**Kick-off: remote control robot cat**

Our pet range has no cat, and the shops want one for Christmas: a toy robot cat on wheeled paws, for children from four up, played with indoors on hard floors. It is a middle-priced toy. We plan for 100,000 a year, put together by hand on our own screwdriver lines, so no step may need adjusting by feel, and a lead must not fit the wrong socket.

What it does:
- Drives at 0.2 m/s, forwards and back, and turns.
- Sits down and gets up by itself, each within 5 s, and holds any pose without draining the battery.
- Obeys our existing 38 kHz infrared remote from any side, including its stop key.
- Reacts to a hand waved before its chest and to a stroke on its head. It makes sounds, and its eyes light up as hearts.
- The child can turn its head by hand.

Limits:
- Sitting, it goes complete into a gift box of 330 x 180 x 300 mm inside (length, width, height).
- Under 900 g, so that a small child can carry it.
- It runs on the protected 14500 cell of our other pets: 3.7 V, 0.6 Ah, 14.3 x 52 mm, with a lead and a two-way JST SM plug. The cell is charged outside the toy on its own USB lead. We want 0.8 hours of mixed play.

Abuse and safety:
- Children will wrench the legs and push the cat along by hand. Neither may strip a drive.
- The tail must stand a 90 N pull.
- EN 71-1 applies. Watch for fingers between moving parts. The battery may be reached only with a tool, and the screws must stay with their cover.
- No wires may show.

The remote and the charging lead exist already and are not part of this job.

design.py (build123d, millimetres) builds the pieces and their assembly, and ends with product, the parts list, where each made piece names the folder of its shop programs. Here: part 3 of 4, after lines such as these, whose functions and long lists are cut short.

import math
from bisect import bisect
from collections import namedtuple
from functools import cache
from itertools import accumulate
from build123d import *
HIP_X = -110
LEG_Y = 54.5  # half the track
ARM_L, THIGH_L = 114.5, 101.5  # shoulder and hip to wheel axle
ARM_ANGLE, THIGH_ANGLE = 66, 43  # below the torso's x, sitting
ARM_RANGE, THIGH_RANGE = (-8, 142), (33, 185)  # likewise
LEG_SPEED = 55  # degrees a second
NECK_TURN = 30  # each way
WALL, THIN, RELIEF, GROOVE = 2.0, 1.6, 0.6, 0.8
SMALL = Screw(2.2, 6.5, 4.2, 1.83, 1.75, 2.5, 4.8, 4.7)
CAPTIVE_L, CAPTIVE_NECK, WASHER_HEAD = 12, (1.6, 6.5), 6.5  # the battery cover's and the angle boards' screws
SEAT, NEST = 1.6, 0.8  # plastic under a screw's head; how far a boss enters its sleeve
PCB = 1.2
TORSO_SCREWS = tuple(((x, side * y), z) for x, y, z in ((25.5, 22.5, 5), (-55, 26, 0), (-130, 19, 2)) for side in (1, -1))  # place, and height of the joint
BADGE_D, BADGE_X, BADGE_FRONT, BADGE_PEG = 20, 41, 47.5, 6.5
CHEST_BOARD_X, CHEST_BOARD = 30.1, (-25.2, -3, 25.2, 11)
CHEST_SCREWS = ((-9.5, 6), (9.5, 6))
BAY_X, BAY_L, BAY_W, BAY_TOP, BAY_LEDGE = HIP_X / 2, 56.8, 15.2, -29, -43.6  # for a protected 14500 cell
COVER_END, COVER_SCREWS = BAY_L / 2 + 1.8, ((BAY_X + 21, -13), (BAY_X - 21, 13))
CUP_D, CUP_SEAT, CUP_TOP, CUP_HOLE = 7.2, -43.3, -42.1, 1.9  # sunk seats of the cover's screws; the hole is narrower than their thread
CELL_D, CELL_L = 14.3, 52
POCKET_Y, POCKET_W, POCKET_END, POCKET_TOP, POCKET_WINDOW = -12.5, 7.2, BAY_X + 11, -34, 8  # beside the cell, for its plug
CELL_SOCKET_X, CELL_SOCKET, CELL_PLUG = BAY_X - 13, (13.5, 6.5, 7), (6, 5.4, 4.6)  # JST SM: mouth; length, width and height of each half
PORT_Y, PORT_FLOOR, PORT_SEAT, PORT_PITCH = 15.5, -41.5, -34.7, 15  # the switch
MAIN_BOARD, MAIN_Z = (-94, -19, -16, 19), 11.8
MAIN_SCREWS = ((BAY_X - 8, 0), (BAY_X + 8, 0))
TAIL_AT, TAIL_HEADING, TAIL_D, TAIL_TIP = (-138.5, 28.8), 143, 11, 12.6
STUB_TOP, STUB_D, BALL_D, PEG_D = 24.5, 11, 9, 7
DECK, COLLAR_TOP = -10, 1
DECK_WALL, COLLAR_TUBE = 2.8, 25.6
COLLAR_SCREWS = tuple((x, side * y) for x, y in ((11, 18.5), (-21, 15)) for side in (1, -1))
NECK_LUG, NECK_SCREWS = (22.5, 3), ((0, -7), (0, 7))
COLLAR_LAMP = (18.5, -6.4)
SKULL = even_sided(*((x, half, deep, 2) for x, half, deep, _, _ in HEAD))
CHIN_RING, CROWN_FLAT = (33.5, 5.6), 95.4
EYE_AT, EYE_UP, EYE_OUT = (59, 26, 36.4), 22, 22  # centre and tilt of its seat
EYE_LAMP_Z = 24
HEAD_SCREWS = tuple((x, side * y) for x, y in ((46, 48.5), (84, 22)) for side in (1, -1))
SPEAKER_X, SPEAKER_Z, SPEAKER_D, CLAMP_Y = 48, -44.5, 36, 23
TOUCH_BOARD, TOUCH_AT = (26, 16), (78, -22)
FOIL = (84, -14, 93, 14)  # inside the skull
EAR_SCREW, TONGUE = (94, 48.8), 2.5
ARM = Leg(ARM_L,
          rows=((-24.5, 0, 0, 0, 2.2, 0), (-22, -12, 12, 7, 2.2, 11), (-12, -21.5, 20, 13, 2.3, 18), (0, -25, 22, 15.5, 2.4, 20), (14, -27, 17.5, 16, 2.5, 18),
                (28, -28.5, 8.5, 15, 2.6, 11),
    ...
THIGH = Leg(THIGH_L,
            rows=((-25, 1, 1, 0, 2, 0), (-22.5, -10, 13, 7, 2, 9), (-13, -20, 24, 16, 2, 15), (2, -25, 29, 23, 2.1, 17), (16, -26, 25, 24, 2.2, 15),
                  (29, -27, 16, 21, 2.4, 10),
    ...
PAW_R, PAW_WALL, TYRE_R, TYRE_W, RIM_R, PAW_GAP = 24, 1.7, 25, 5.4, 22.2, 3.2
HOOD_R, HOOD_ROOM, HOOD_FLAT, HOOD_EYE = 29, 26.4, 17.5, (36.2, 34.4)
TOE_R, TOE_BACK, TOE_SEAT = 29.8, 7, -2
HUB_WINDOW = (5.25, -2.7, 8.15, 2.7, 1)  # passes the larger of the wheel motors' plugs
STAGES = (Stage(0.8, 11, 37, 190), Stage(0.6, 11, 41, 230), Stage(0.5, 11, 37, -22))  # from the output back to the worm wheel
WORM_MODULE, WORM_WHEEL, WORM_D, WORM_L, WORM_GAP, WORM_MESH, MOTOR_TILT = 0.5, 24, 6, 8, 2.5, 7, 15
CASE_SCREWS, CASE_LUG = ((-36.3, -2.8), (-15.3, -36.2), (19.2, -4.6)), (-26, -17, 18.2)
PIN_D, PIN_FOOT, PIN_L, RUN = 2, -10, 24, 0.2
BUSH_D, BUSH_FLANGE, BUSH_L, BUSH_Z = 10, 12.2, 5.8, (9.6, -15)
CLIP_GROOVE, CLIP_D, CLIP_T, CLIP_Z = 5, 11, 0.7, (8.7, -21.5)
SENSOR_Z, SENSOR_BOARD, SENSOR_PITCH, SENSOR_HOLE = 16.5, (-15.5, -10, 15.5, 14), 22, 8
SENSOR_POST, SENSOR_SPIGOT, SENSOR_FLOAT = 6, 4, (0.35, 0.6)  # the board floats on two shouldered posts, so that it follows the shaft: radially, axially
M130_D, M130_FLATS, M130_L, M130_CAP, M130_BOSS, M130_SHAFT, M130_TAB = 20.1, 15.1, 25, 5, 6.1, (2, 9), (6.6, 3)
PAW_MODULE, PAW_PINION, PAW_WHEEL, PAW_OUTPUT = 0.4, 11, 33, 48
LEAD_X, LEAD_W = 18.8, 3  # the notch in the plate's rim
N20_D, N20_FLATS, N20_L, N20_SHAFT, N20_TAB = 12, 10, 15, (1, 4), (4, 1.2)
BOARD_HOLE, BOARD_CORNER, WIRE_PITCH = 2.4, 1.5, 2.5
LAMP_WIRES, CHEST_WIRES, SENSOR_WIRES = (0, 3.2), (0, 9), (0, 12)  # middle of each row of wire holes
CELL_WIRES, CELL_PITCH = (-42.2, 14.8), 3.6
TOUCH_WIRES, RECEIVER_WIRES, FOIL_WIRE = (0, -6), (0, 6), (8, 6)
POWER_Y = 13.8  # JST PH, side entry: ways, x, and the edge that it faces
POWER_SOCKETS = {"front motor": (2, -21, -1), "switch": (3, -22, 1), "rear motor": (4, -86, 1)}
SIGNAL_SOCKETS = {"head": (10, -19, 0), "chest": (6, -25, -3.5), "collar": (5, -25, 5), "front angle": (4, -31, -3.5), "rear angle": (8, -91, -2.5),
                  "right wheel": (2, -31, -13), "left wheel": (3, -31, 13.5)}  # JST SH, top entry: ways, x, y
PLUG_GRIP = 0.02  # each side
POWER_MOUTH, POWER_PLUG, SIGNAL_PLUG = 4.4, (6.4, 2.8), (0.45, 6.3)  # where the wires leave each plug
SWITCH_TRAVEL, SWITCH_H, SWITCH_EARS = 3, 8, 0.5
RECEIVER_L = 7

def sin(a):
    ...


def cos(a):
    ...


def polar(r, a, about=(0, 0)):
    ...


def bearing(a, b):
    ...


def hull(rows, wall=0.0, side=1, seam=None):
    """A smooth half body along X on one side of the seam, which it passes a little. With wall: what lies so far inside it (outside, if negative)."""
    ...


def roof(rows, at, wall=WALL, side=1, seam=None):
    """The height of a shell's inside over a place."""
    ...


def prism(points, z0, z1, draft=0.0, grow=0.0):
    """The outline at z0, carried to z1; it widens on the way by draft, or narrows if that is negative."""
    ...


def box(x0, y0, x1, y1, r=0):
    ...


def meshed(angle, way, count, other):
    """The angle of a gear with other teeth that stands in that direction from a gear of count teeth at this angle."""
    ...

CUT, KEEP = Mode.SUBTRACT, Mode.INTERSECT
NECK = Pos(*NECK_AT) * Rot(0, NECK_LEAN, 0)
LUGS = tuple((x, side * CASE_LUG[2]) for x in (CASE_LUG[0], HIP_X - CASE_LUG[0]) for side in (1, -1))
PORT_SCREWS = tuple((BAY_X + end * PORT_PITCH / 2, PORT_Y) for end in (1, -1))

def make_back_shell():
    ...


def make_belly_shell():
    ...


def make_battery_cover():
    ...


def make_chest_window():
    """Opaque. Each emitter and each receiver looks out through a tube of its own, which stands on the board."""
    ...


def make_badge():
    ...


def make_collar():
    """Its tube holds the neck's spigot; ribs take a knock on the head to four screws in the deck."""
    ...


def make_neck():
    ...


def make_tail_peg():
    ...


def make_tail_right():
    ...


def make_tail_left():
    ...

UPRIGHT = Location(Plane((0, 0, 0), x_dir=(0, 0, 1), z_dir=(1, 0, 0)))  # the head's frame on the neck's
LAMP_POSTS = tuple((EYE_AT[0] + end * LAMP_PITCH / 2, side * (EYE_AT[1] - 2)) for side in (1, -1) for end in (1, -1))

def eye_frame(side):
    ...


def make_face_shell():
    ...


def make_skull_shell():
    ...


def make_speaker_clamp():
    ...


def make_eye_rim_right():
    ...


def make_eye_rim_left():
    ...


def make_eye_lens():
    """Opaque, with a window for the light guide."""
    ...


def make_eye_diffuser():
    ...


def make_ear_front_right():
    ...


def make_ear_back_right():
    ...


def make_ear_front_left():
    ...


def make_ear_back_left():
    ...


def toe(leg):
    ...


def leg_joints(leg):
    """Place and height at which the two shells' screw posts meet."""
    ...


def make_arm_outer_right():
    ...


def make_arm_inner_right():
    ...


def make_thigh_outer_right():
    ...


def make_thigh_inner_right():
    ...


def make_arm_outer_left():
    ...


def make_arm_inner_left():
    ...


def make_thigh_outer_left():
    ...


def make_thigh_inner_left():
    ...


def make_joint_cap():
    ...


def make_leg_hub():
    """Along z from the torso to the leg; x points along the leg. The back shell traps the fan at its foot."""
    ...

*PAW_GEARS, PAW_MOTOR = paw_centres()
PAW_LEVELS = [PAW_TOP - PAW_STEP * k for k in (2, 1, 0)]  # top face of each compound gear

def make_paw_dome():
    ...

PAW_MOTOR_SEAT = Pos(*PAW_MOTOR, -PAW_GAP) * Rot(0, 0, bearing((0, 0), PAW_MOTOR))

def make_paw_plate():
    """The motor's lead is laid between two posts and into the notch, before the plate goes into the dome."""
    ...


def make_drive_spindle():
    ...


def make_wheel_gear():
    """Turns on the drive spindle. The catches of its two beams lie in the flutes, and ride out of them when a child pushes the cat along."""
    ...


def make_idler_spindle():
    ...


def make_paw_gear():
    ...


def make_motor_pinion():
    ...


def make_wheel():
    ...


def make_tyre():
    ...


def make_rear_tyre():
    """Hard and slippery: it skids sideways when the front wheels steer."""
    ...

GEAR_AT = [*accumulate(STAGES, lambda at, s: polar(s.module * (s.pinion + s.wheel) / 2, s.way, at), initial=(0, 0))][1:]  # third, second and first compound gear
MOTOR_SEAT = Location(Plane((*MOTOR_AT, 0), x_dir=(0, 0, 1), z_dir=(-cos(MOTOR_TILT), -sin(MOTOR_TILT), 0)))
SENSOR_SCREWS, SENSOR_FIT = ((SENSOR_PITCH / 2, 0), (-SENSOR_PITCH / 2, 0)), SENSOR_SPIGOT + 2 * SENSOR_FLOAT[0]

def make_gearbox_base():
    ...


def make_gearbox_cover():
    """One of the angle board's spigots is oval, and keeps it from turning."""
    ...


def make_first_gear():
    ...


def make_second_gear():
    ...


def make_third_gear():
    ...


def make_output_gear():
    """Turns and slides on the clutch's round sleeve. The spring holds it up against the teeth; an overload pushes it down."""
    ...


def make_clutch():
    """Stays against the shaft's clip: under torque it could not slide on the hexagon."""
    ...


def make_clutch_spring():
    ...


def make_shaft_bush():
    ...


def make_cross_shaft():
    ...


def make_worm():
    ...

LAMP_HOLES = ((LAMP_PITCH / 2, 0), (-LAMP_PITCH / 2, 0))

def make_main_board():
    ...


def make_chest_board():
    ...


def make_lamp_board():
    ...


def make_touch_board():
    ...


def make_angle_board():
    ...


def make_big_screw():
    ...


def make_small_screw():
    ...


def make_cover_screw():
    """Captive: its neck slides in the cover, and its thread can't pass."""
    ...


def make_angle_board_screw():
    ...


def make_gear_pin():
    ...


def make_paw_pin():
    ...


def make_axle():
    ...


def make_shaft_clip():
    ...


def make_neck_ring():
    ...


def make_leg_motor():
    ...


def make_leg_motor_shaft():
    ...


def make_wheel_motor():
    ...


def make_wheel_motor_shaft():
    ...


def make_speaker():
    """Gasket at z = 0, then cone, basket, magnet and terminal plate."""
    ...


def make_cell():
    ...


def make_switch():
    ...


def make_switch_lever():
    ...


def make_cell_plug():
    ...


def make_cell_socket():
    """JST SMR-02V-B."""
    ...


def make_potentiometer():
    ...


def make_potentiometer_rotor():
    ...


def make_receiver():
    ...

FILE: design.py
def make_touch_foil():
    """It follows the inside of the skull."""
    with BuildPart() as foil:
        add(Pos(-0.04, 0, 0.03) * hull(SKULL, WALL, -1) & prism(box(*FOIL), -2, -50))
        add(Pos(-0.14, 0, 0.1) * hull(SKULL, WALL, -1), mode=CUT)
    return foil.part


def power_plug(ways, grip=PLUG_GRIP):
    """JST PHR; the rib is its key."""
    (out, z), half = POWER_PLUG, ways + 0.9 + grip
    with BuildPart() as plug:
        add([prism(box(-half, -out, half, 0.5), z - 1.75, z + 1.75), prism(box(-0.5, -out, 0.5, -1), z, 5.5)])
    return plug.part


def power_socket(ways):
    half = ways + 1.95
    with BuildPart() as socket:
        add([prism(box(-half, -POWER_MOUTH, half, 1.6), 0, 5.5), *(prism(box(x - 0.25, 1.6, x + 0.25, 4.2), 0, 0.5) for x in range(1 - ways, ways, 2))])
        add(power_plug(ways, 0), mode=CUT)
    return socket.part


def make_front_motor_socket():
    return power_socket(2)


def make_front_motor_plug():
    return power_plug(2)


def make_switch_socket():
    return power_socket(3)


def make_switch_plug():
    return power_plug(3)


def make_rear_motor_socket():
    return power_socket(4)


def make_rear_motor_plug():
    return power_plug(4)


def signal_plug(ways, grip=PLUG_GRIP):
    """JST SHR; the ribs are its key."""
    (y, top), half = SIGNAL_PLUG, (ways + 1) / 2
    with BuildPart() as plug:
        add([prism(box(-half, y - 0.95 - grip, half, y + 0.95), 1.3, top), *(prism(box(x * half, y + 0.2, x * (half + 0.25), y + 0.95), 1.3, top) for x in (1, -1))])
    return plug.part


def signal_socket(ways):
    with BuildPart() as socket:
        add(prism(box(-1 - ways / 2, -1, 1 + ways / 2, 1.9), 0, 4.25))
        add(signal_plug(ways, 0), mode=CUT)
    return socket.part


def make_head_socket():
    return signal_socket(10)


def make_head_plug():
    return signal_plug(10)


def make_chest_socket():
    return signal_socket(6)


def make_chest_plug():
    return signal_plug(6)


def make_collar_socket():
    return signal_socket(5)


def make_collar_plug():
    return signal_plug(5)


def make_front_angle_socket():
    return signal_socket(4)


def make_front_angle_plug():
    return signal_plug(4)


def make_rear_angle_socket():
    return signal_socket(8)


def make_rear_angle_plug():
    return signal_plug(8)


def make_right_wheel_socket():
    return signal_socket(2)


def make_right_wheel_plug():
    return signal_plug(2)


def make_left_wheel_socket():
    return signal_socket(3)


def make_left_wheel_plug():
    return signal_plug(3)


# ================================================================ Places, sitting on the front tyres, the heels and the hocks
FRONT_AXLE, REAR_AXLE = polar(ARM_L, -ARM_ANGLE), polar(THIGH_L, -THIGH_ANGLE, (HIP_X, 0))
HEEL_ANGLE = math.degrees(math.acos(THIGH.hood[1] / HOOD_R))  # round the rear axle, from the line of the leg
HEEL = polar(HOOD_R, -THIGH_ANGLE - HEEL_ANGLE, REAR_AXLE)

PITCH = math.degrees(math.asin(TYRE_R / math.dist(HEEL, FRONT_AXLE))) - bearing(HEEL, FRONT_AXLE)
BODY = Pos(0, 0, TYRE_R - FRONT_AXLE[0] * sin(PITCH) - FRONT_AXLE[1] * cos(PITCH)) * Rot(0, -PITCH, 0)
NECK_PLACE = BODY * NECK
HEAD_PLACE = NECK_PLACE * UPRIGHT
CHEST_PLACE = BODY * Location(Plane.YZ)
OVER = Rot(180, 0, 0)
EYES = [HEAD_PLACE * Location(eye_frame(side)) for side in (1, -1)]
LAMPS = [*(HEAD_PLACE * Pos(EYE_AT[0], side * LAMP_POSTS[0][1], EYE_LAMP_Z - PCB) * Rot(0, 0, 90 + 90 * side) for side in (1, -1)),
         NECK_PLACE * Pos(COLLAR_LAMP[0], 0, COLLAR_LAMP[1] - PCB) * Rot(0, 0, 90)]
SPEAKER_PLACE = HEAD_PLACE * Pos(SPEAKER_X, 0, SPEAKER_Z)
RECEIVER_PLACE = NECK_PLACE * Pos(0, 0, CROWN_FLAT)
TOUCH_PLACE = HEAD_PLACE * Pos(TOUCH_AT[0], 0, TOUCH_AT[1]) * Rot(0, 0, -90)
SWITCH_PLACE = BODY * Pos(BAY_X, PORT_Y, PORT_SEAT)
POWER = {name: BODY * Pos(x, side * POWER_Y, MAIN_Z + PCB) * Rot(0, 0, 90 + 90 * side) for name, (_, x, side) in POWER_SOCKETS.items()}
CELL_PORT = BODY * Pos(CELL_SOCKET_X, POCKET_Y, POCKET_TOP - CELL_SOCKET[2] / 2)
SIGNAL = {name: BODY * Pos(x, y, MAIN_Z + PCB) * Rot(0, 0, 90) for name, (_, x, y) in SIGNAL_SOCKETS.items()}

Limb = namedtuple("Limb", "leg hand place paw")  # hand: 1 on the right, -1 on the left
Gearbox = namedtuple("Gearbox", "place shaft gears worm")


def limb(leg, x, angle, hand):
    place = BODY * Pos(x, 0, 0) * Rot(0, angle, 0) * Pos(0, -hand * LEG_Y, 0) * Rot(hand * 90, 0, 0)
    return Limb(leg, hand, place, place * Pos(leg.length, 0, 0) * Rot(0, 0, hand * leg.notch))


def on_limb(limb, at, z):
    return limb.place * Pos(at[0], limb.hand * at[1], z)


def gearbox(place, angle):
    """The shaft stands at that angle, and each gear is turned into mesh with the one before."""
    shaft, gears = place * Rot(0, 0, angle), []
    for stage, at in zip(STAGES, GEAR_AT):
        angle = meshed(angle, stage.way, stage.wheel, stage.pinion)
        gears.append(place * Pos(*at) * Rot(0, 0, angle))
    worm = 90 - 360 * (WORM_MESH - WORM_GAP) / (math.pi * WORM_MODULE) + WORM_WHEEL * (angle - MOTOR_TILT + 90)
    return Gearbox(place, shaft, gears, place * MOTOR_SEAT * Rot(0, 0, worm % 360))


def paw_train():
    """Places in a paw of the three compound gears and of the motor's pinion."""
    angle, before, count, places = 0, (0, 0), PAW_OUTPUT, []
    for at, z in zip((*PAW_GEARS, PAW_MOTOR), (*PAW_LEVELS, -PAW_GAP)):
        angle, before, count = meshed(angle, bearing(before, at), count, PAW_PINION), at, PAW_WHEEL
        places.append(Pos(*at, z) * Rot(0, 0, angle))
    return places


LIMBS = [limb(*pair, hand) for pair in ((ARM, 0, ARM_ANGLE), (THIGH, HIP_X, THIGH_ANGLE)) for hand in (1, -1)]
FRONT, REAR = LIMBS[:2], LIMBS[2:]
GEARBOXES = [gearbox(BODY * Rot(90, 0, 0), -ARM_ANGLE), gearbox(BODY * Pos(HIP_X, 0, 0) * Rot(0, 0, 180) * Rot(90, 0, 0), THIGH_ANGLE - 180)]
*PAW_TRAIN, PAW_ROTOR = paw_train()
POT_Z = SENSOR_Z + PCB


# ================================================================ Pieces, joints and order of assembly
WHITE, PINK, BLACK, NATURAL = "#f2f1f2 plastic", "#e0b8cb plastic", "#1c1c1e plastic", "#e9e4d4 plastic"
ACETAL = "acetal (POM)"
LEG_NAMES = ("Right front", "Left front", "Right rear", "Left rear")
WHEELS = [f"{name.lower()} wheel" for name in LEG_NAMES]
AXES = [*zip((1, 2), ("shoulders", "hips"), GEARBOXES)]
PAIRS, GEAR_NAMES = ("front legs", "rear legs"), ("third", "second", "first")


def made(material, finish, *names):
    return {name: {"folder": name.lower().replace(" ", "_"), "material": material, "finish": finish} for name in names}


def bought(what, *names, **more):
    return {name: {"bought": what, **more} for name in names}


def tapping_thread(start, end):
    return [{"male": True, "d": SMALL.d, "pitch": -0.8, "from": [0, 0, -start], "to": [0, 0, -end]}]


PIECES = {
    **made("ABS", WHITE, "Belly shell", "Back shell", "Battery cover", "Neck", "Face shell", "Skull shell", "Speaker clamp", "Paw dome", "Paw plate", "Wheel", "Tail peg",
           *(f"{name} leg {half}" for name in LEG_NAMES for half in ("outer", "inner"))),
    **made("ABS", NATURAL, "Gearbox base", "Gearbox cover"),
    **made("ABS", PINK, "Right ear front", "Right ear back", "Left ear front", "Left ear back"),
    **made("ABS", "#77777a plastic", "Right eye rim", "Left eye rim"),
    **made("ABS", BLACK, "Joint cap", "Chest window"),
    **made("PC", BLACK, "Eye lens"),
    **made("PC", "#f58ab4 plastic", "Eye light guide"),
    **made("PC", PINK, "Collar"),  # translucent, and so are the badge and the light guides
    **made("PC", WHITE, "Badge"),
    **made("PVC", PINK, "Right tail half", "Left tail half"),  # a soft grade, Shore A 85
    **made("TPE", "black rubber", "Tyre"),
    **made(ACETAL, BLACK, "Rear tyre"),
    **made("PA6-GF30", NATURAL, "Leg hub", "Second gear", "Output gear"),
    **made("PA6", NATURAL, "Wheel gear", "Motor pinion"),
    **made(ACETAL, WHITE, "First gear", "Third gear", "Clutch", "Shaft bush", "Paw gear", "Drive spindle", "Idler spindle"),
    **made("brass C360", "brass", "Worm"),
    **made("free-cutting steel 11SMnPb30", "steel", "Cross shaft"),
    **made("spring steel", "steel", "Clutch spring"),
    **made("FR4", "green", "Main board", "Chest board", "Lamp board", "Angle board", "Touch board"),
    **bought("TAPPING 2.6x8", "Torso screw", "Neck screw", "Collar screw", "Head screw", "Foot screw"),
    **bought("TAPPING 2.2x6.5", "Main board screw", "Chest screw", "Tail screw", "Ear screw", "Clamp screw", "Gearbox screw", "Leg screw", "Hub screw",
             "Dome screw", "Plate screw", "Wheel screw", "Port screw", "Lamp screw", "Touch board screw"),
    **bought("captive pan-head tapping screw 2.2 x 12 for battery covers", "Cover screw", material="steel", finish="zinc steel", grams=0.35,
             threads=tapping_thread(CAPTIVE_NECK[1], CAPTIVE_L)),
    **bought("washer-head tapping screw 2.2 x 6.5", "Angle board screw", material="steel", finish="zinc steel", grams=0.4, threads=tapping_thread(0, SMALL.length)),
    **bought("ISO2338 2x24", "Gear pin"),
    **bought("ISO2338 1.5x12", "Paw pin"),
    **bought("ISO2338 3x24", "Axle"),
    **bought("DIN6799 5", "Shaft clip"),
    **bought("ORING 25x2", "Neck ring"),
    **bought("small brushed DC motor 130, 3.7 V, 10000 rpm, 1.5 A at stall, with suppressor and knurled shaft", "Leg motor", material="steel", finish="zinc steel", grams=16.6),
    **bought("small brushed DC motor 130, 3.7 V, 10000 rpm, 1.5 A at stall, with suppressor and knurled shaft", "Leg motor shaft", material="steel", finish="steel", grams=0.27),
    **bought("small brushed DC motor N20, 3.7 V, 13000 rpm, 0.6 A at stall, with suppressor and knurled shaft", "Wheel motor", material="steel", finish="zinc steel", grams=5),
    **bought("small brushed DC motor N20, 3.7 V, 13000 rpm, 0.6 A at stall, with suppressor and knurled shaft", "Wheel motor shaft", material="steel", finish="steel", grams=0.05),
    **bought("film-cone toy speaker, 36 mm, 8 ohm, 0.5 W", "Speaker", material="zinc steel", finish="zinc steel", grams=9),
    **bought("lithium-ion cell 14500, 3.7 V, 0.6 Ah, 6 A, with lead, and protection board whose thermistor stops the charge outside 0 to 45 C", "Cell",
             material="steel", finish="#a6d05a plastic", grams=21),
    **bought("JST SMP-02V-BC plug, 3 A", "Cell plug", material="PA6", finish=BLACK, grams=0.4),
    **bought("JST SMR-02V-B socket, 3 A", "Cell socket", material="PA6", finish=BLACK, grams=0.6),
    **bought("slide switch SPDT with ears, 15 mm pitch, 0.5 A", "Switch", material="steel", finish="zinc steel", grams=1),
    **bought("slide switch SPDT with ears, 15 mm pitch, 0.5 A", "Switch lever", material=ACETAL, finish=BLACK, grams=0.15),
    **bought("hollow-shaft rotary potentiometer 14 mm, 10 k, hexagon 6", "Potentiometer", material="PA6", finish=BLACK, grams=0.7),
    **bought("hollow-shaft rotary potentiometer 14 mm, 10 k, hexagon 6", "Potentiometer rotor", material=ACETAL, finish=WHITE, grams=0.2),
    **bought("infrared remote receiver 38 kHz, 3 V", "Receiver", material="epoxy", finish=BLACK, grams=0.3),
    **bought("self-adhesive copper foil 28 x 18", "Touch foil", material="copper", finish="copper", grams=0.25),
    **{f"{name.capitalize()} socket": {"bought": f"JST S{ways}B-PH-SM4-TB socket, 2 A", "material": "PA6", "finish": NATURAL, "grams": 0.15 * ways}
       for name, (ways, _, _) in POWER_SOCKETS.items()},
    **{f"{name.capitalize()} plug": {"bought": f"JST PHR-{ways} plug, 2 A", "material": "PA6", "finish": WHITE, "grams": 0.075 * ways}
       for name, (ways, _, _) in POWER_SOCKETS.items()},
    **{f"{name.capitalize()} socket": {"bought": f"JST BM{ways:02}B-SRSS-TB socket, 1 A", "material": "PA6", "finish": NATURAL, "grams": 0.02 * ways}
       for name, (ways, _, _) in SIGNAL_SOCKETS.items()},
    **{f"{name.capitalize()} plug": {"bought": f"JST SHR-{ways:02}V plug, 1 A", "material": "PA6", "finish": WHITE, "grams": 0.01 * ways}
       for name, (ways, _, _) in SIGNAL_SOCKETS.items()},
}
PLUGS = [(name.capitalize(), 1) for name in (*POWER_SOCKETS, *SIGNAL_SOCKETS)]
TYRES = ("Tyre-1", "Tyre-2", "Rear tyre-1", "Rear tyre-2")


def copies(name, count=1, n=1):
    """The nth set of so many copies."""
    return [f"{name}-{count * (n - 1) + k + 1}" for k in range(count)]


def each(n, *names):
    return [f"{name}-{n}" for name in names]


def spot(place, *at):
    return [round(v, 3) for v in (place * Pos(*at)).position]


def way(place, *along):
    return [round(v, 5) for v in (place * Pos(*along)).position - place.position]


def bodies():
    """The front legs come first: they keep their place on the floor while the cat stands up and sits down."""
    fixed = [*each(1, "Belly shell", "Back shell", "Cell", "Cell plug", "Cell socket", "Battery cover", "Switch", "Main board", "Chest window", "Badge", "Chest board",
                   "Tail peg", "Right tail half", "Left tail half", "Tail screw", "Collar", "Neck", "Neck ring"),
             "Lamp board-3", *copies("Lamp screw", 2, 3), *copies("Torso screw", 6), *copies("Collar screw", 4), *copies("Foot screw", 4),
             *(c for name in ("Cover screw", "Port screw", "Main board screw", "Chest screw", "Neck screw") for c in copies(name, 2)),
             *(f"{kind} {half}-{n}" for kind, n in PLUGS for half in ("socket", "plug"))]
    parts = {"front legs": [], "rear legs": [], "torso": fixed, "switch": ["Switch lever-1"],
             "head": [*each(1, "Face shell", "Skull shell", "Right eye rim", "Left eye rim", "Right ear front", "Right ear back", "Left ear front", "Left ear back",
                            "Speaker", "Speaker clamp", "Receiver", "Touch foil", "Touch board"),
                      *(c for name in ("Eye lens", "Eye light guide", "Lamp board", "Ear screw", "Clamp screw", "Touch board screw") for c in copies(name, 2)),
                      *copies("Head screw", 4), *copies("Lamp screw", 4)]}
    for (n, name, _), legs in zip(AXES, PAIRS):
        parts["torso"] += [*each(n, "Gearbox base", "Gearbox cover", "Leg motor", "Angle board", "Potentiometer"), *copies("Gearbox screw", 3, n),
                           *copies("Gear pin", 3, n), *copies("Angle board screw", 2, n)]
        # The output gear goes with its shaft, but ratchets over the clutch under an overload
        parts[legs] += [*each(n, "Cross shaft", "Output gear", "Clutch", "Clutch spring", "Potentiometer rotor"), *copies("Shaft bush", 2, n),
                        *copies("Shaft clip", 2, n)]
        parts[f"{name} rotor"] = each(n, "Leg motor shaft", "Worm")
        parts.update({f"{name} {gear} gear": each(n, f"{gear.title()} gear") for gear in GEAR_NAMES})
    for n, (name, wheel) in enumerate(zip(LEG_NAMES, WHEELS), 1):
        parts[PAIRS[n > 2]] += [*each(1, f"{name} leg outer", f"{name} leg inner"), *each(n, "Leg hub", "Paw dome", "Paw plate", "Axle"), *copies("Leg screw", 4, n),
                                *copies("Plate screw", 3, n), *(c for name in ("Joint cap", "Hub screw", "Dome screw") for c in copies(name, 2, n))]
        # The wheel gear goes with its spindle likewise
        parts[wheel] = [*each(n, "Wheel", "Wheel screw"), TYRES[n - 1], *(each(n, "Drive spindle", "Wheel gear") if n < 3 else each(n - 2, "Idler spindle"))]
        if n < 3:
            parts["front legs"] += [f"Wheel motor-{n}", *copies("Paw pin", 3, n)]
            parts[f"{wheel} rotor"] = each(n, "Wheel motor shaft", "Motor pinion")
            parts.update({f"{wheel} {gear} gear": [copy] for gear, copy in zip(GEAR_NAMES, copies("Paw gear", 3, n))})
    return parts


def joins():
    pairs = [["Badge-1", "Chest window-1", "glue"], ["Chest window-1", "Back shell-1", "glue"], ["Right tail half-1", "Left tail half-1", "glue"],
             *([f"{side} tail half-1", "Tail peg-1", "glue"] for side in ("Right", "Left")), ["Receiver-1", "Skull shell-1", "glue"],
             ["Cell socket-1", "Belly shell-1", "press"], ["Cell plug-1", "Cell socket-1", "press"],
             ["Touch foil-1", "Skull shell-1", "glue"], *([copy, "Face shell-1", "glue"] for copy in ("Right eye rim-1", "Left eye rim-1", *copies("Eye lens", 2)))]
    for kind, n in PLUGS:  # each plug holds by its friction latch
        pairs += [[f"{kind} socket-{n}", "Main board-1", "solder"], [*each(n, f"{kind} plug", f"{kind} socket"), "press"]]
    for n in (1, 2):
        pairs += [[*each(n, *two), "press"] for two in (("Leg motor shaft", "Worm"), ("Wheel motor shaft", "Motor pinion"))]
        pairs += [[f"Cross shaft-{n}", copy, "press"] for copy in (*each(n, "Clutch", "Potentiometer rotor"), *copies("Leg hub", 2, n))]
        pairs += [[pin, f"{host}-{n}", "press"] for name, host in (("Gear pin", "Gearbox base"), ("Paw pin", "Paw dome")) for pin in copies(name, 3, n)]
        pairs += [[*each(n, "Wheel motor", "Paw plate"), "glue"], [*each(n, "Potentiometer", "Angle board"), "solder"],
                  *([clip, f"Cross shaft-{n}", "snap"] for clip in copies("Shaft clip", 2, n))]
    for n, name in enumerate(LEG_NAMES, 1):
        pairs += [[*each(n, "Axle", "Paw dome"), "press"], [f"Wheel-{n}", TYRES[n - 1], "press"]]  # a front tyre is stretched on
        pairs += [[cap, f"{name} leg {half}-1", "glue"] for cap, half in zip(copies("Joint cap", 2, n), ("outer", "inner"))]
    return pairs


def hinge(name, on, place, axis=(0, 1, 0), **more):
    return {"name": name, "type": "hinge", "on": on, "moves": name, "at": spot(place, 0, 0, 0), "axis": list(axis), **more}


def joints():
    """Front and rear legs run in one plane, so each pair has its whole range only with the other swung clear."""
    tree = [{**hinge("shoulders", "front legs", GEARBOXES[0].place, (0, -1, 0), range=[end - ARM_ANGLE for end in ARM_RANGE], after={"hips": 90}), "moves": "torso"},
            {**hinge("hips", "torso", GEARBOXES[1].place, range=[end - THIGH_ANGLE for end in THIGH_RANGE], after={"shoulders": -30}), "moves": "rear legs"},
            {**hinge("neck", "torso", NECK_PLACE, way(NECK_PLACE, 0, 0, 1), range=[-NECK_TURN, NECK_TURN], holds_by=["Neck ring-1", "Face shell-1"]), "moves": "head"},
            {**hinge("switch", "torso", SWITCH_PLACE, way(BODY, 1, 0, 0), range=[-SWITCH_TRAVEL, 0], holds_by=["Switch lever-1", "Switch-1"]), "type": "slide"}]
    for _, name, g in AXES:
        tree += [hinge(f"{name} rotor", "torso", g.worm, way(g.worm, 0, 0, 1)),
                 *(hinge(f"{name} {gear} gear", "torso", place) for gear, place in zip(GEAR_NAMES, g.gears))]
    for wheel, k in zip(WHEELS, LIMBS):
        tree.append(hinge(wheel, PAIRS[k.leg is THIGH], k.paw))
    for wheel, k in zip(WHEELS, FRONT):
        tree += [hinge(f"{wheel} rotor", "front legs", k.paw * PAW_ROTOR),
                 *(hinge(f"{wheel} {gear} gear", "front legs", k.paw * place) for gear, place in zip(GEAR_NAMES, PAW_TRAIN))]
    return tree


def train(joint, gears, ratios):
    """From the joint back to its motor."""
    names = [joint, *(f"{joint} {gear} gear" for gear in GEAR_NAMES), f"{joint} rotor"]
    return [{"follows": names[k + 1], "drive": names[k], "ratio": ratio, "between": [gears[k + 1], gears[k]]} for k, ratio in enumerate(ratios)]


def couples():
    meshes = []
    for n, name, g in AXES:
        meshes += train(name, each(n, "Output gear", "Third gear", "Second gear", "First gear", "Worm"),
                        [*(-s.wheel / s.pinion for s in STAGES), WORM_WHEEL * way(g.place, 0, 0, 1)[1]])
        meshes += train(WHEELS[n - 1], [f"Wheel gear-{n}", *copies("Paw gear", 3, n), f"Motor pinion-{n}"],
                        [-count / PAW_PINION for count in (PAW_OUTPUT, PAW_WHEEL, PAW_WHEEL, PAW_WHEEL)])
    return meshes


def put(what, place=None, along=(0, 0, 1), travel=20):
    step = {"put": [what] if isinstance(what, str) else what}
    return {**step, "from": way(place, *along), "travel": travel} if place else step


def group(name, *steps):
    return {"group": name, "steps": [*steps]}


DOWN, FORE, AFT = (0, 0, -1), (1, 0, 0), (-1, 0, 0)


def gearbox_order(n, name, g):
    """The shaft is pressed home against the clutch spring, and its outer clip goes on under the base."""
    (upper, lower), (inner, outer) = copies("Shaft bush", 2, n), copies("Shaft clip", 2, n)
    works = (f"First gear-{n}", f"@{name} motor", f"Second gear-{n}", lower, *each(n, "Clutch spring", "Output gear"), f"@{name} shaft")
    return [group(f"{name} motor", put(each(n, "Leg motor", "Leg motor shaft")), put(f"Worm-{n}", g.worm, travel=10)),
            group(f"{name} shaft", put(f"Cross shaft-{n}"), put(inner, g.shaft, AFT, 10), put(f"Clutch-{n}", g.shaft, DOWN, 60), put(upper, g.shaft, travel=40)),
            group(f"{name} sensor", put(f"Angle board-{n}"), put(each(n, "Potentiometer", "Potentiometer rotor"), g.place)),
            group(f"{name} gearbox", put(f"Gearbox base-{n}"), put(copies("Gear pin", 3, n), g.place, travel=30),
                  *(put(what, g.place, travel=70) for what in works), put(outer, g.shaft, AFT, 10),
                  *(put(what, g.place, travel=70) for what in each(n, "Third gear", "Gearbox cover")),
                  put(copies("Gearbox screw", 3, n), g.place), put(f"@{name} sensor", g.place, travel=35), put(copies("Angle board screw", 2, n), g.place))]


def leg_order(n, name, k):
    (*shown, hidden), (outer_cap, inner_cap) = copies("Plate screw", 3, n), copies("Joint cap", 2, n)
    steps, works = [], [f"Idler spindle-{n - 2}", f"Paw plate-{n}"]
    if k.leg is ARM:
        steps = [group(f"{name} motor", put(each(n, "Wheel motor", "Wheel motor shaft")), put(f"Motor pinion-{n}", k.paw, DOWN, 10)),
                 group(f"{name} spindle", put(f"Drive spindle-{n}"), put(f"Wheel gear-{n}", k.paw, travel=35))]
        works = [copies("Paw pin", 3, n), f"@{name} spindle", *copies("Paw gear", 3, n), f"Paw plate-{n}", f"@{name} motor"]
    return [*steps, group(f"{name} wheel", put(f"Wheel-{n}"), put(TYRES[n - 1], k.paw, DOWN, 10)),
            group(f"{name} paw", put(f"Paw dome-{n}"), *(put(what, k.paw, travel=35) for what in (f"Axle-{n}", *works, hidden)), put(shown, k.paw, DOWN),
                  put(f"@{name} wheel", k.paw, travel=25), put(f"Wheel screw-{n}", k.paw)),
            group(f"{name} leg", put(f"{name} leg inner-1"), put(f"Leg hub-{n}", k.place, DOWN), put(copies("Hub screw", 2, n), k.place),
                  put(f"@{name} paw", k.place, travel=30),
                  put(copies("Dome screw", 2, n), k.place, DOWN), put(f"{name} leg outer-1", k.place, travel=35), put(copies("Leg screw", 4, n), k.place, DOWN, 25),
                  put(outer_cap, k.place), put(inner_cap, k.place, DOWN))]


def head_order():
    eyes = [group(f"{side} eye", put(f"Eye light guide-{n}"), put(f"Eye lens-{n}", place), put(f"{side} eye rim-1", place))
            for n, (place, side) in enumerate(zip(EYES, ("Right", "Left")), 1)]
    return [*eyes, group("neck", put("Neck-1"), put("Neck ring-1", NECK_PLACE, DOWN)),
            group("skull", put("Skull shell-1"),
                  *(put(what, HEAD_PLACE, travel=55) for what in ("Touch foil-1", "Speaker-1", "Speaker clamp-1", copies("Clamp screw", 2), "Touch board-1",
                                                                  copies("Touch board screw", 2), "Receiver-1"))),
            group("head", put("Face shell-1"), put(copies("Lamp board", 2), HEAD_PLACE, DOWN, 35), put(copies("Lamp screw", 4), HEAD_PLACE, DOWN, 35),
                  *(put(what, HEAD_PLACE, DOWN, 30) for what in ("@neck", "@skull")), put(copies("Head screw", 4), HEAD_PLACE, DOWN, 45),
                  put("@Right eye", EYES[0]), put("@Left eye", EYES[1]),
                  put(each(1, "Right ear front", "Left ear front"), HEAD_PLACE, travel=50), put(each(1, "Right ear back", "Left ear back"), HEAD_PLACE, DOWN, 55),
                  put(copies("Ear screw", 2), HEAD_PLACE, DOWN))]


def back_order():
    return [group("collar", put("Collar-1"), put("Lamp board-3", NECK_PLACE, DOWN), put(copies("Lamp screw", 2, 3), NECK_PLACE, DOWN)),
            group("tail", put("Right tail half-1"), put("Tail peg-1", BODY, (0, 1, 0)), put("Left tail half-1", BODY, (0, 1, 0))),
            group("chest", put("Chest window-1"), put("Badge-1", BODY, FORE), put("Chest board-1", BODY, AFT), put(copies("Chest screw", 2), BODY, AFT)),
            group("back", put("Back shell-1"), put("@collar", NECK_PLACE), put(copies("Collar screw", 4), NECK_PLACE, DOWN, 40), put("@head", NECK_PLACE, travel=25),
                  put(copies("Neck screw", 2), NECK_PLACE, DOWN, 40), put("@tail", BODY), put("Tail screw-1", BODY, DOWN, 35), put("@chest", BODY, DOWN))]


def order():
    steps = [*head_order(), *back_order(), group("main board", put("Main board-1"), put([f"{kind} socket-{n}" for kind, n in PLUGS], BODY)),
             *(step for axis in AXES for step in gearbox_order(*axis)), *(step for n, pair in enumerate(zip(LEG_NAMES, LIMBS), 1) for step in leg_order(n, *pair))]
    steps += [group("cell lead", put("Cell socket-1"), put("Cell plug-1", BODY, AFT, 10)), put("Belly shell-1"),
              *(put(what, BODY, travel=65) for what in (each(1, "Switch", "Switch lever"), copies("Port screw", 2), "@shoulders gearbox", "@hips gearbox",
                                                        copies("Foot screw", 4)))]
    steps += [put(f"@{name} leg", k.place, travel=30) for name, k in zip(LEG_NAMES, LIMBS)]
    steps += [put("@main board", BODY), put(copies("Main board screw", 2), BODY)]
    steps += [put(f"{name.capitalize()} plug-1", place, (0, -1, 0), 6) for name, place in POWER.items()]
    return [*steps, put([f"{kind} plug-{n}" for kind, n in PLUGS[len(POWER):]], BODY, travel=8), put("@back", BODY, travel=40),
            put(copies("Torso screw", 6), BODY, DOWN, 55), *(put(what, BODY, DOWN) for what in ("@cell lead", "Cell-1", "Battery cover-1", copies("Cover screw", 2)))]


def stance(slope, pitch=None):
    """Hips and shoulders with all four paws on the floor, the rear legs at that slope to it and the torso at that pitch.
    Without a pitch, the front legs keep the slope that they have sitting."""
    hip = THIGH_L * sin(slope) + max(TYRE_R + 0.6, HOOD_R * sin(slope + HEEL_ANGLE))  # on the tyres, or on the heels
    pitch = math.degrees(math.asin((BODY.position.Z - hip) / -HIP_X)) if pitch is None else pitch
    arm = math.degrees(math.asin((hip - HIP_X * sin(pitch) - TYRE_R) / ARM_L))
    return {"hips": round(slope + pitch - THIGH_ANGLE, 1), "shoulders": round(arm + pitch - ARM_ANGLE, 1)}


def through(*poses):
    return [{"move": pose, "seconds": round(max(abs(pose[name] - last[name]) for name in pose) / LEG_SPEED + 0.01, 2), "steady": True}
            for last, pose in zip(poses, poses[1:])]


# To get up it slides its front paws out and leans over its heels, until its weight is ahead of them. The hocks lift, and it rolls onto the rear tyres.
RISE = [{"hips": 0, "shoulders": 0}, stance(THIGH_ANGLE - PITCH, 12), stance(32, 3), *(stance(slope) for slope in range(42, 123, 10))]


# ================================================================ Leads
def lead(d, colours, pitch, row, *stretches):
    """Wires side by side, pitch apart in the plug; row is the step from one terminal to the next, in the last frame.
    Each stretch is a body, a frame and corners in that frame. The corners are rounded as widely as they allow."""
    corners = [(body, Vector(spot(place, *p))) for body, place, points in stretches for p in points]
    runs = [b - a for (_, a), (_, b) in zip(corners, corners[1:])]
    side, row = Vector(way(stretches[0][1], 1, 0, 0)), Vector(way(stretches[-1][1], *row))
    through = [(*corners[0], runs[0], side * pitch)]
    for k, ((body, at), u, v) in enumerate(zip(corners[1:], runs, runs[1:])):
        first, last = k == 0, k == len(runs) - 2
        reach, u, v = min(u.length * (0.9 if first else 0.48), v.length * (0.9 if last else 0.48), 10), u.normalized(), v.normalized()
        if not first:
            through.append((body, at - u * reach, u, side * (d + 0.05)))
        side -= (u + v) * side.dot(v) / (1 + u.dot(v))  # turns with the bend
        if not last:
            through.append((body, at + v * reach, v, side * (d + 0.05)))
    if row.dot(side) < 0 and len(through) > 2:  # the terminals lie the other way round: the lead is twisted in its last two bends
        twist = side.get_signed_angle(row, runs[-1])
        through[-2:] = [(body, at, run, 1.5 * step.rotate(Axis((0, 0, 0), run), twist / 2)) for body, at, run, step in through[-2:]]
    through.append((*corners[-1], runs[-1].normalized(), row))
    colours = colours.split()
    return [{"d": d, "finish": f"{colour} plastic",
             "through": [[body, [round(c, 2) for c in at + step * (k - (len(colours) - 1) / 2)], [round(c, 3) for c in run.normalized()]]
                         for body, at, run, step in through]}
            for k, colour in enumerate(colours)]


def power_lead(name, d, colours, corners, row, *stretches, pin=0):
    """Out of a plug at the board's edge, then on through the torso."""
    return lead(d, colours, 2, row, ("torso", POWER[name], [(pin, -POWER_PLUG[0] - out, POWER_PLUG[1]) for out in (0, 5)]), ("torso", BODY, corners), *stretches)


def signal_lead(name, colours, corners, row, *stretches, pin=0, rise=5, d=0.6):
    return lead(d, colours, 1, row, ("torso", SIGNAL[name], [(pin, SIGNAL_PLUG[0], SIGNAL_PLUG[1] + up) for up in (0, rise)]), ("torso", BODY, corners), *stretches)


def leg_motor_lead(name, g, *corners, pin=0):
    tab = -M130_L - M130_TAB[1]
    return power_lead(name, 1, "orange brown", corners, (-2 * M130_TAB[0], 0, 0), ("torso", g.place * MOTOR_SEAT, [(0, 0, tab - 8), (0, 0, tab)]), pin=pin)


def wheel_lead(name, k, pin=0):
    """A loop hangs under the shoulder; from there it runs through the hub, down the leg and into the paw."""
    side, window = -k.hand, (HUB_WINDOW[0] + HUB_WINDOW[2]) / 2
    loop = [(-31, side * 26.5, 18.5), (-31, side * 27.5, -5), (-17, side * 27, -28), (3, side * 23, -28)]
    leg = [(window, 0, -32), (window, 0, -5), (26, -20, -1), (47, -17, 0), (68, -15, 0), (84, -9.8, 0)]
    paw = [(27.5, 0, -7.3), (LEAD_X, 0, -7.3), (LEAD_X, 0, 0), (9, 0, 0.5), (5.5, 10.5, 3)]
    return signal_lead(name, "blue white", loop, (0, -2 * N20_TAB[0], 0), ("front legs", k.place, [(x, k.hand * y, z) for x, y, z in leg]), ("front legs", k.paw, paw),
                       ("front legs", k.paw * PAW_MOTOR_SEAT, [(0, -8, N20_L + 2.2), (0, 0, N20_L + N20_TAB[1] + 0.3)]), pin=pin, rise=5.5, d=0.7)


def head_lead(colours, pin, row, place, *corners):
    """Folded under the withers, so that it is plugged in with the back shell held 80 mm up."""
    y = 0.68 * pin  # gathered through the neck
    fold = [(x, y, z) for x, z in ((-40, 21.8), (-38.5, 26.8), (-23, 35.6), (-20, 31.1), (-31, 28.1), (-29, 24.4), (-14, 26), (-8, 20.5))]
    return signal_lead("head", colours, fold, row, ("torso", NECK_PLACE, [(0, y, -17.5)]), ("head", NECK_PLACE, [(0, y, 24)]), ("head", place, corners), pin=pin, rise=2.9)


def cables():
    front, rear = (g.place for g in GEARBOXES)
    holes, cell_end, plug_z = (WIRE_PITCH, 0, 0), BAY_X - CELL_L / 2, POCKET_TOP - CELL_SOCKET[2] / 2
    foil = (FOIL[0] + 3, -FOIL_WIRE[0])
    return [
        *lead(1.1, "black red", 2.5, (0, 0, 2), ("torso", CELL_PORT * Rot(0, 0, 90), [(0, CELL_PLUG[0], 0)]),
              ("torso", BODY, [(cell_end - 1.2, POCKET_Y, plug_z - 1), (cell_end - 0.6, -3, plug_z - 1)])),
        *lead(1.3, "black red", 2.5, (CELL_PITCH, 0, 0), ("torso", CELL_PORT * Rot(0, 0, 90), [(0, -CELL_SOCKET[0], 0)]),
              ("torso", BODY, [(POCKET_END - 3.5, POCKET_Y, plug_z), (POCKET_END - 4, POCKET_Y, -20), (BAY_X, -9, -6), (BAY_X, 12, -8), (*CELL_WIRES, -5), (*CELL_WIRES, MAIN_Z)])),
        *power_lead("switch", 0.8, "yellow black", [(-21, 25.2, -6), (-38, 25.2, -18), (BAY_X + 1.5, PORT_Y, -18), (BAY_X + 1.5, PORT_Y, PORT_SEAT + SWITCH_H)],
                    (-3, 0, 0), pin=-1),
        *leg_motor_lead("front motor", GEARBOXES[0], (-21, -25.2, -13), (2, -16, -13), (29, -15, -8)),
        *leg_motor_lead("rear motor", GEARBOXES[1], (-99, 23, 17), (-106, 9, 21.5), (-125, 3, 21.5), (-137, 0, 6), pin=2),
        *wheel_lead("right wheel", FRONT[0]),
        *wheel_lead("left wheel", FRONT[1], -0.5),
        *signal_lead("front angle", "red green black", [(-12, -24, 22)], holes, ("torso", front, [(*SENSOR_WIRES, 25), (*SENSOR_WIRES, POT_Z)]), pin=-0.5),
        *signal_lead("rear angle", "red green black", [(-104, 6, 25), (-110, 23, 19)], holes, ("torso", rear, [(*SENSOR_WIRES, 23.5), (*SENSOR_WIRES, POT_Z)]), pin=-0.5),
        # The leads of chest and collar hang in loops in front of the gearbox, for the same reason as the head's.
        *signal_lead("chest", "red black yellow green blue white", [(-10, -11.5, 22), (15, -13, 19.5), (19.8, -19.5, 6), (19.8, -19.5, -11), (26, -16, -11), (25, -16, 5),
                                                                    (21, -3, CHEST_WIRES[1] + 2)], holes, ("torso", CHEST_PLACE, [(*CHEST_WIRES, CHEST_BOARD_X)])),
        *signal_lead("collar", "violet black", [(-6, 11, 21), (12, 15, 19.5), (17, 17, 4), (17, 17, -14), (25.5, 14, -14), (25.5, 12, 8)], holes,
                     ("torso", LAMPS[2], [(*LAMP_WIRES, -11), (*LAMP_WIRES, 0)]), pin=-0.5),
        *head_lead("violet black", -4, holes, LAMPS[0], (*LAMP_WIRES, -16), (*LAMP_WIRES, 0)),
        *head_lead("white white", -2, (4, 0, 0), SPEAKER_PLACE, (0, 11.2, 22), (0, 11.2, 4.2)),
        *head_lead("red grey black brown", 1, holes, TOUCH_PLACE, (*TOUCH_WIRES, 14), (*TOUCH_WIRES, PCB)),
        *head_lead("violet black", 4, holes, LAMPS[1], (*LAMP_WIRES, -16), (*LAMP_WIRES, 0)),
        *lead(0.6, "grey black red", WIRE_PITCH, (0, 2.5, 0), ("head", TOUCH_PLACE, [(*RECEIVER_WIRES, PCB), (*RECEIVER_WIRES, 10), (0, 3, 19)]),
              ("head", RECEIVER_PLACE, [(0, 0, -RECEIVER_L - 4), (0, 0, -RECEIVER_L)])),
        *lead(0.6, "brown", 0, holes, ("head", TOUCH_PLACE, [(*FOIL_WIRE, 0)]), ("head", HEAD_PLACE, [(*foil, roof(SKULL, foil, side=-1) + 0.2)])),
    ]


if __name__ == "__main__":
    big, small = make_big_screw(), make_small_screw()
    lens, diffuser, lamp_board, angle_board = make_eye_lens(), make_eye_diffuser(), make_lamp_board(), make_angle_board()
    cap, hub, dome, plate, wheel, tyre = make_joint_cap(), make_leg_hub(), make_paw_dome(), make_paw_plate(), make_wheel(), make_tyre()
    captive, washer_head, rear_tyre, drive_spindle = make_cover_screw(), make_angle_board_screw(), make_rear_tyre(), make_drive_spindle()
    wheel_gear, idler, paw_gear, pinion, axle, paw_pin = make_wheel_gear(), make_idler_spindle(), make_paw_gear(), make_motor_pinion(), make_axle(), make_paw_pin()
    base, cover, first, second, third, output = make_gearbox_base(), make_gearbox_cover(), make_first_gear(), make_second_gear(), make_third_gear(), make_output_gear()
    clutch, spring, bush, shaft, clip = make_clutch(), make_clutch_spring(), make_shaft_bush(), make_cross_shaft(), make_shaft_clip()
    worm, gear_pin = make_worm(), make_gear_pin()
    leg_motor, leg_motor_shaft, wheel_motor, wheel_motor_shaft = make_leg_motor(), make_leg_motor_shaft(), make_wheel_motor(), make_wheel_motor_shaft()
    pot, pot_rotor = make_potentiometer(), make_potentiometer_rotor()

    assembly = Compound(children=[
        BODY * make_belly_shell(),  # Belly shell-1
        BODY * make_back_shell(),  # Back shell-1
        *[BODY * Pos(*at, z - SEAT) * OVER * big for at, z in TORSO_SCREWS],  # Torso screw
        BODY * Pos(BAY_X, 0, (BAY_TOP + BAY_LEDGE) / 2) * make_cell(),  # Cell-1
        CELL_PORT * make_cell_plug(),  # Cell plug-1
        CELL_PORT * make_cell_socket(),  # Cell socket-1
        BODY * make_battery_cover(),  # Battery cover-1
        *[BODY * Pos(*at, CUP_SEAT) * OVER * captive for at in COVER_SCREWS],  # Cover screw
        SWITCH_PLACE * make_switch(),  # Switch-1
        SWITCH_PLACE * Pos(SWITCH_TRAVEL / 2, 0, 0) * make_switch_lever(),  # Switch lever-1
        *[BODY * Pos(*at, PORT_SEAT + SWITCH_EARS) * small for at in PORT_SCREWS],  # Port screw
        BODY * Pos(0, 0, MAIN_Z) * make_main_board(),  # Main board-1
        *[BODY * Pos(*at, MAIN_Z + PCB) * small for at in MAIN_SCREWS],  # Main board screw
        POWER["front motor"] * make_front_motor_socket(),  # Front motor socket-1
        POWER["front motor"] * make_front_motor_plug(),  # Front motor plug-1
        POWER["switch"] * make_switch_socket(),  # Switch socket-1
        POWER["switch"] * make_switch_plug(),  # Switch plug-1
        POWER["rear motor"] * make_rear_motor_socket(),  # Rear motor socket-1
        POWER["rear motor"] * make_rear_motor_plug(),  # Rear motor plug-1
        SIGNAL["head"] * make_head_socket(),  # Head socket-1

        SIGNAL["head"] * make_head_plug(),  # Head plug-1
        SIGNAL["chest"] * make_chest_socket(),  # Chest socket-1
        SIGNAL["chest"] * make_chest_plug(),  # Chest plug-1
        SIGNAL["collar"] * make_collar_socket(),  # Collar socket-1
        SIGNAL["collar"] * make_collar_plug(),  # Collar plug-1
        SIGNAL["front angle"] * make_front_angle_socket(),  # Front angle socket-1
        SIGNAL["front angle"] * make_front_angle_plug(),  # Front angle plug-1
        SIGNAL["rear angle"] * make_rear_angle_socket(),  # Rear angle socket-1
        SIGNAL["rear angle"] * make_rear_angle_plug(),  # Rear angle plug-1
        SIGNAL["right wheel"] * make_right_wheel_socket(),  # Right wheel socket-1
        SIGNAL["right wheel"] * make_right_wheel_plug(),  # Right wheel plug-1
        SIGNAL["left wheel"] * make_left_wheel_socket(),  # Left wheel socket-1
        SIGNAL["left wheel"] * make_left_wheel_plug(),  # Left wheel plug-1
        BODY * make_chest_window(),  # Chest window-1
        CHEST_PLACE * Pos(0, 0, BADGE_X) * make_badge(),  # Badge-1
        CHEST_PLACE * Pos(0, 0, CHEST_BOARD_X) * make_chest_board(),  # Chest board-1
        *[CHEST_PLACE * Pos(*at, CHEST_BOARD_X) * OVER * small for at in CHEST_SCREWS],  # Chest screw
        BODY * make_tail_peg(),  # Tail peg-1
        BODY * Rot(90, 0, 0) * make_tail_right(),  # Right tail half-1
        BODY * Rot(90, 0, 0) * make_tail_left(),  # Left tail half-1
        BODY * Pos(TAIL_AT[0], 0, STUB_TOP - 3) * OVER * small,  # Tail screw-1
        NECK_PLACE * make_collar(),  # Collar-1
        NECK_PLACE * make_neck(),  # Neck-1
        NECK_PLACE * Pos(0, 0, 2.55) * make_neck_ring(),  # Neck ring-1
        *[NECK_PLACE * Pos(*at, DECK - DECK_WALL) * OVER * big for at in NECK_SCREWS],  # Neck screw
        *[NECK_PLACE * Pos(*at, DECK - DECK_WALL) * OVER * big for at in COLLAR_SCREWS],  # Collar screw
        HEAD_PLACE * make_face_shell(),  # Face shell-1
        HEAD_PLACE * make_skull_shell(),  # Skull shell-1
        *[HEAD_PLACE * Pos(*at, -SEAT) * OVER * big for at in HEAD_SCREWS],  # Head screw
        EYES[0] * make_eye_rim_right(),  # Right eye rim-1
        EYES[1] * make_eye_rim_left(),  # Left eye rim-1
        *[place * lens for place in EYES],  # Eye lens
        *[place * diffuser for place in EYES],  # Eye light guide
        *[place * lamp_board for place in LAMPS],  # Lamp board
        *[place * Pos(*at) * OVER * small for place in LAMPS for at in LAMP_HOLES],  # Lamp screw
        HEAD_PLACE * make_ear_front_right(),  # Right ear front-1
        HEAD_PLACE * make_ear_back_right(),  # Right ear back-1
        HEAD_PLACE * make_ear_front_left(),  # Left ear front-1
        HEAD_PLACE * make_ear_back_left(),  # Left ear back-1
        *[HEAD_PLACE * Pos(EAR_SCREW[0], side * EAR_SCREW[1], -TONGUE - SEAT) * OVER * small for side in (1, -1)],  # Ear screw
        SPEAKER_PLACE * OVER * make_speaker(),  # Speaker-1
        SPEAKER_PLACE * Pos(0, 0, 1.2) * make_speaker_clamp(),  # Speaker clamp-1
        *[SPEAKER_PLACE * Pos(0, side * CLAMP_Y, 6 + THIN) * small for side in (1, -1)],  # Clamp screw
        RECEIVER_PLACE * make_receiver(),  # Receiver-1
        HEAD_PLACE * make_touch_foil(),  # Touch foil-1
        TOUCH_PLACE * make_touch_board(),  # Touch board-1
        *[TOUCH_PLACE * Pos(*at, PCB) * small for at in LAMP_HOLES],  # Touch board screw
        *[g.place * base for g in GEARBOXES],  # Gearbox base
        *[g.place * cover for g in GEARBOXES],  # Gearbox cover
        *[g.place * Pos(*at, NEST + SEAT) * small for g in GEARBOXES for at in CASE_SCREWS],  # Gearbox screw
        *[BODY * Pos(*at, CASE_LUG[1]) * big for at in LUGS],  # Foot screw
        *[g.place * Pos(*at, PIN_FOOT) * gear_pin for g in GEARBOXES for at in GEAR_AT],  # Gear pin
        *[g.place * MOTOR_SEAT * leg_motor for g in GEARBOXES],  # Leg motor
        *[g.worm * leg_motor_shaft for g in GEARBOXES],  # Leg motor shaft
        *[g.worm * Pos(0, 0, WORM_GAP) * worm for g in GEARBOXES],  # Worm
        *[g.gears[2] * first for g in GEARBOXES],  # First gear
        *[g.gears[1] * second for g in GEARBOXES],  # Second gear
        *[g.gears[0] * third for g in GEARBOXES],  # Third gear
        *[g.shaft * output for g in GEARBOXES],  # Output gear
        *[g.shaft * clutch for g in GEARBOXES],  # Clutch
        *[g.shaft * Pos(0, 0, BUSH_Z[1]) * spring for g in GEARBOXES],  # Clutch spring
        *[g.shaft * place * bush for g in GEARBOXES for place in (Pos(0, 0, BUSH_Z[0]), Pos(0, 0, BUSH_Z[1]) * OVER)],  # Shaft bush
        *[g.shaft * Pos(0, 0, z) * clip for g in GEARBOXES for z in CLIP_Z],  # Shaft clip
        *[g.shaft * shaft for g in GEARBOXES],  # Cross shaft
        *[g.place * Pos(0, 0, SENSOR_Z) * angle_board for g in GEARBOXES],  # Angle board
        *[g.place * Pos(0, 0, POT_Z) * pot for g in GEARBOXES],  # Potentiometer
        *[g.shaft * Pos(0, 0, POT_Z) * pot_rotor for g in GEARBOXES],  # Potentiometer rotor
        *[g.place * Pos(*at, POT_Z + SENSOR_FLOAT[1]) * washer_head for g in GEARBOXES for at in SENSOR_SCREWS],  # Angle board screw
        LIMBS[0].place * make_arm_outer_right(),  # Right front leg outer-1
        LIMBS[0].place * make_arm_inner_right(),  # Right front leg inner-1
        LIMBS[1].place * make_arm_outer_left(),  # Left front leg outer-1
        LIMBS[1].place * make_arm_inner_left(),  # Left front leg inner-1
        LIMBS[2].place * make_thigh_outer_right(),  # Right rear leg outer-1
        LIMBS[2].place * make_thigh_inner_right(),  # Right rear leg inner-1
        LIMBS[3].place * make_thigh_outer_left(),  # Left rear leg outer-1
        LIMBS[3].place * make_thigh_inner_left(),  # Left rear leg inner-1
        *[on_limb(k, at, z) * OVER * small for k in LIMBS for at, z in (*((at, z - SEAT) for at, z in leg_joints(k.leg)), (toe(k.leg), TOE_SEAT))],  # Leg screw
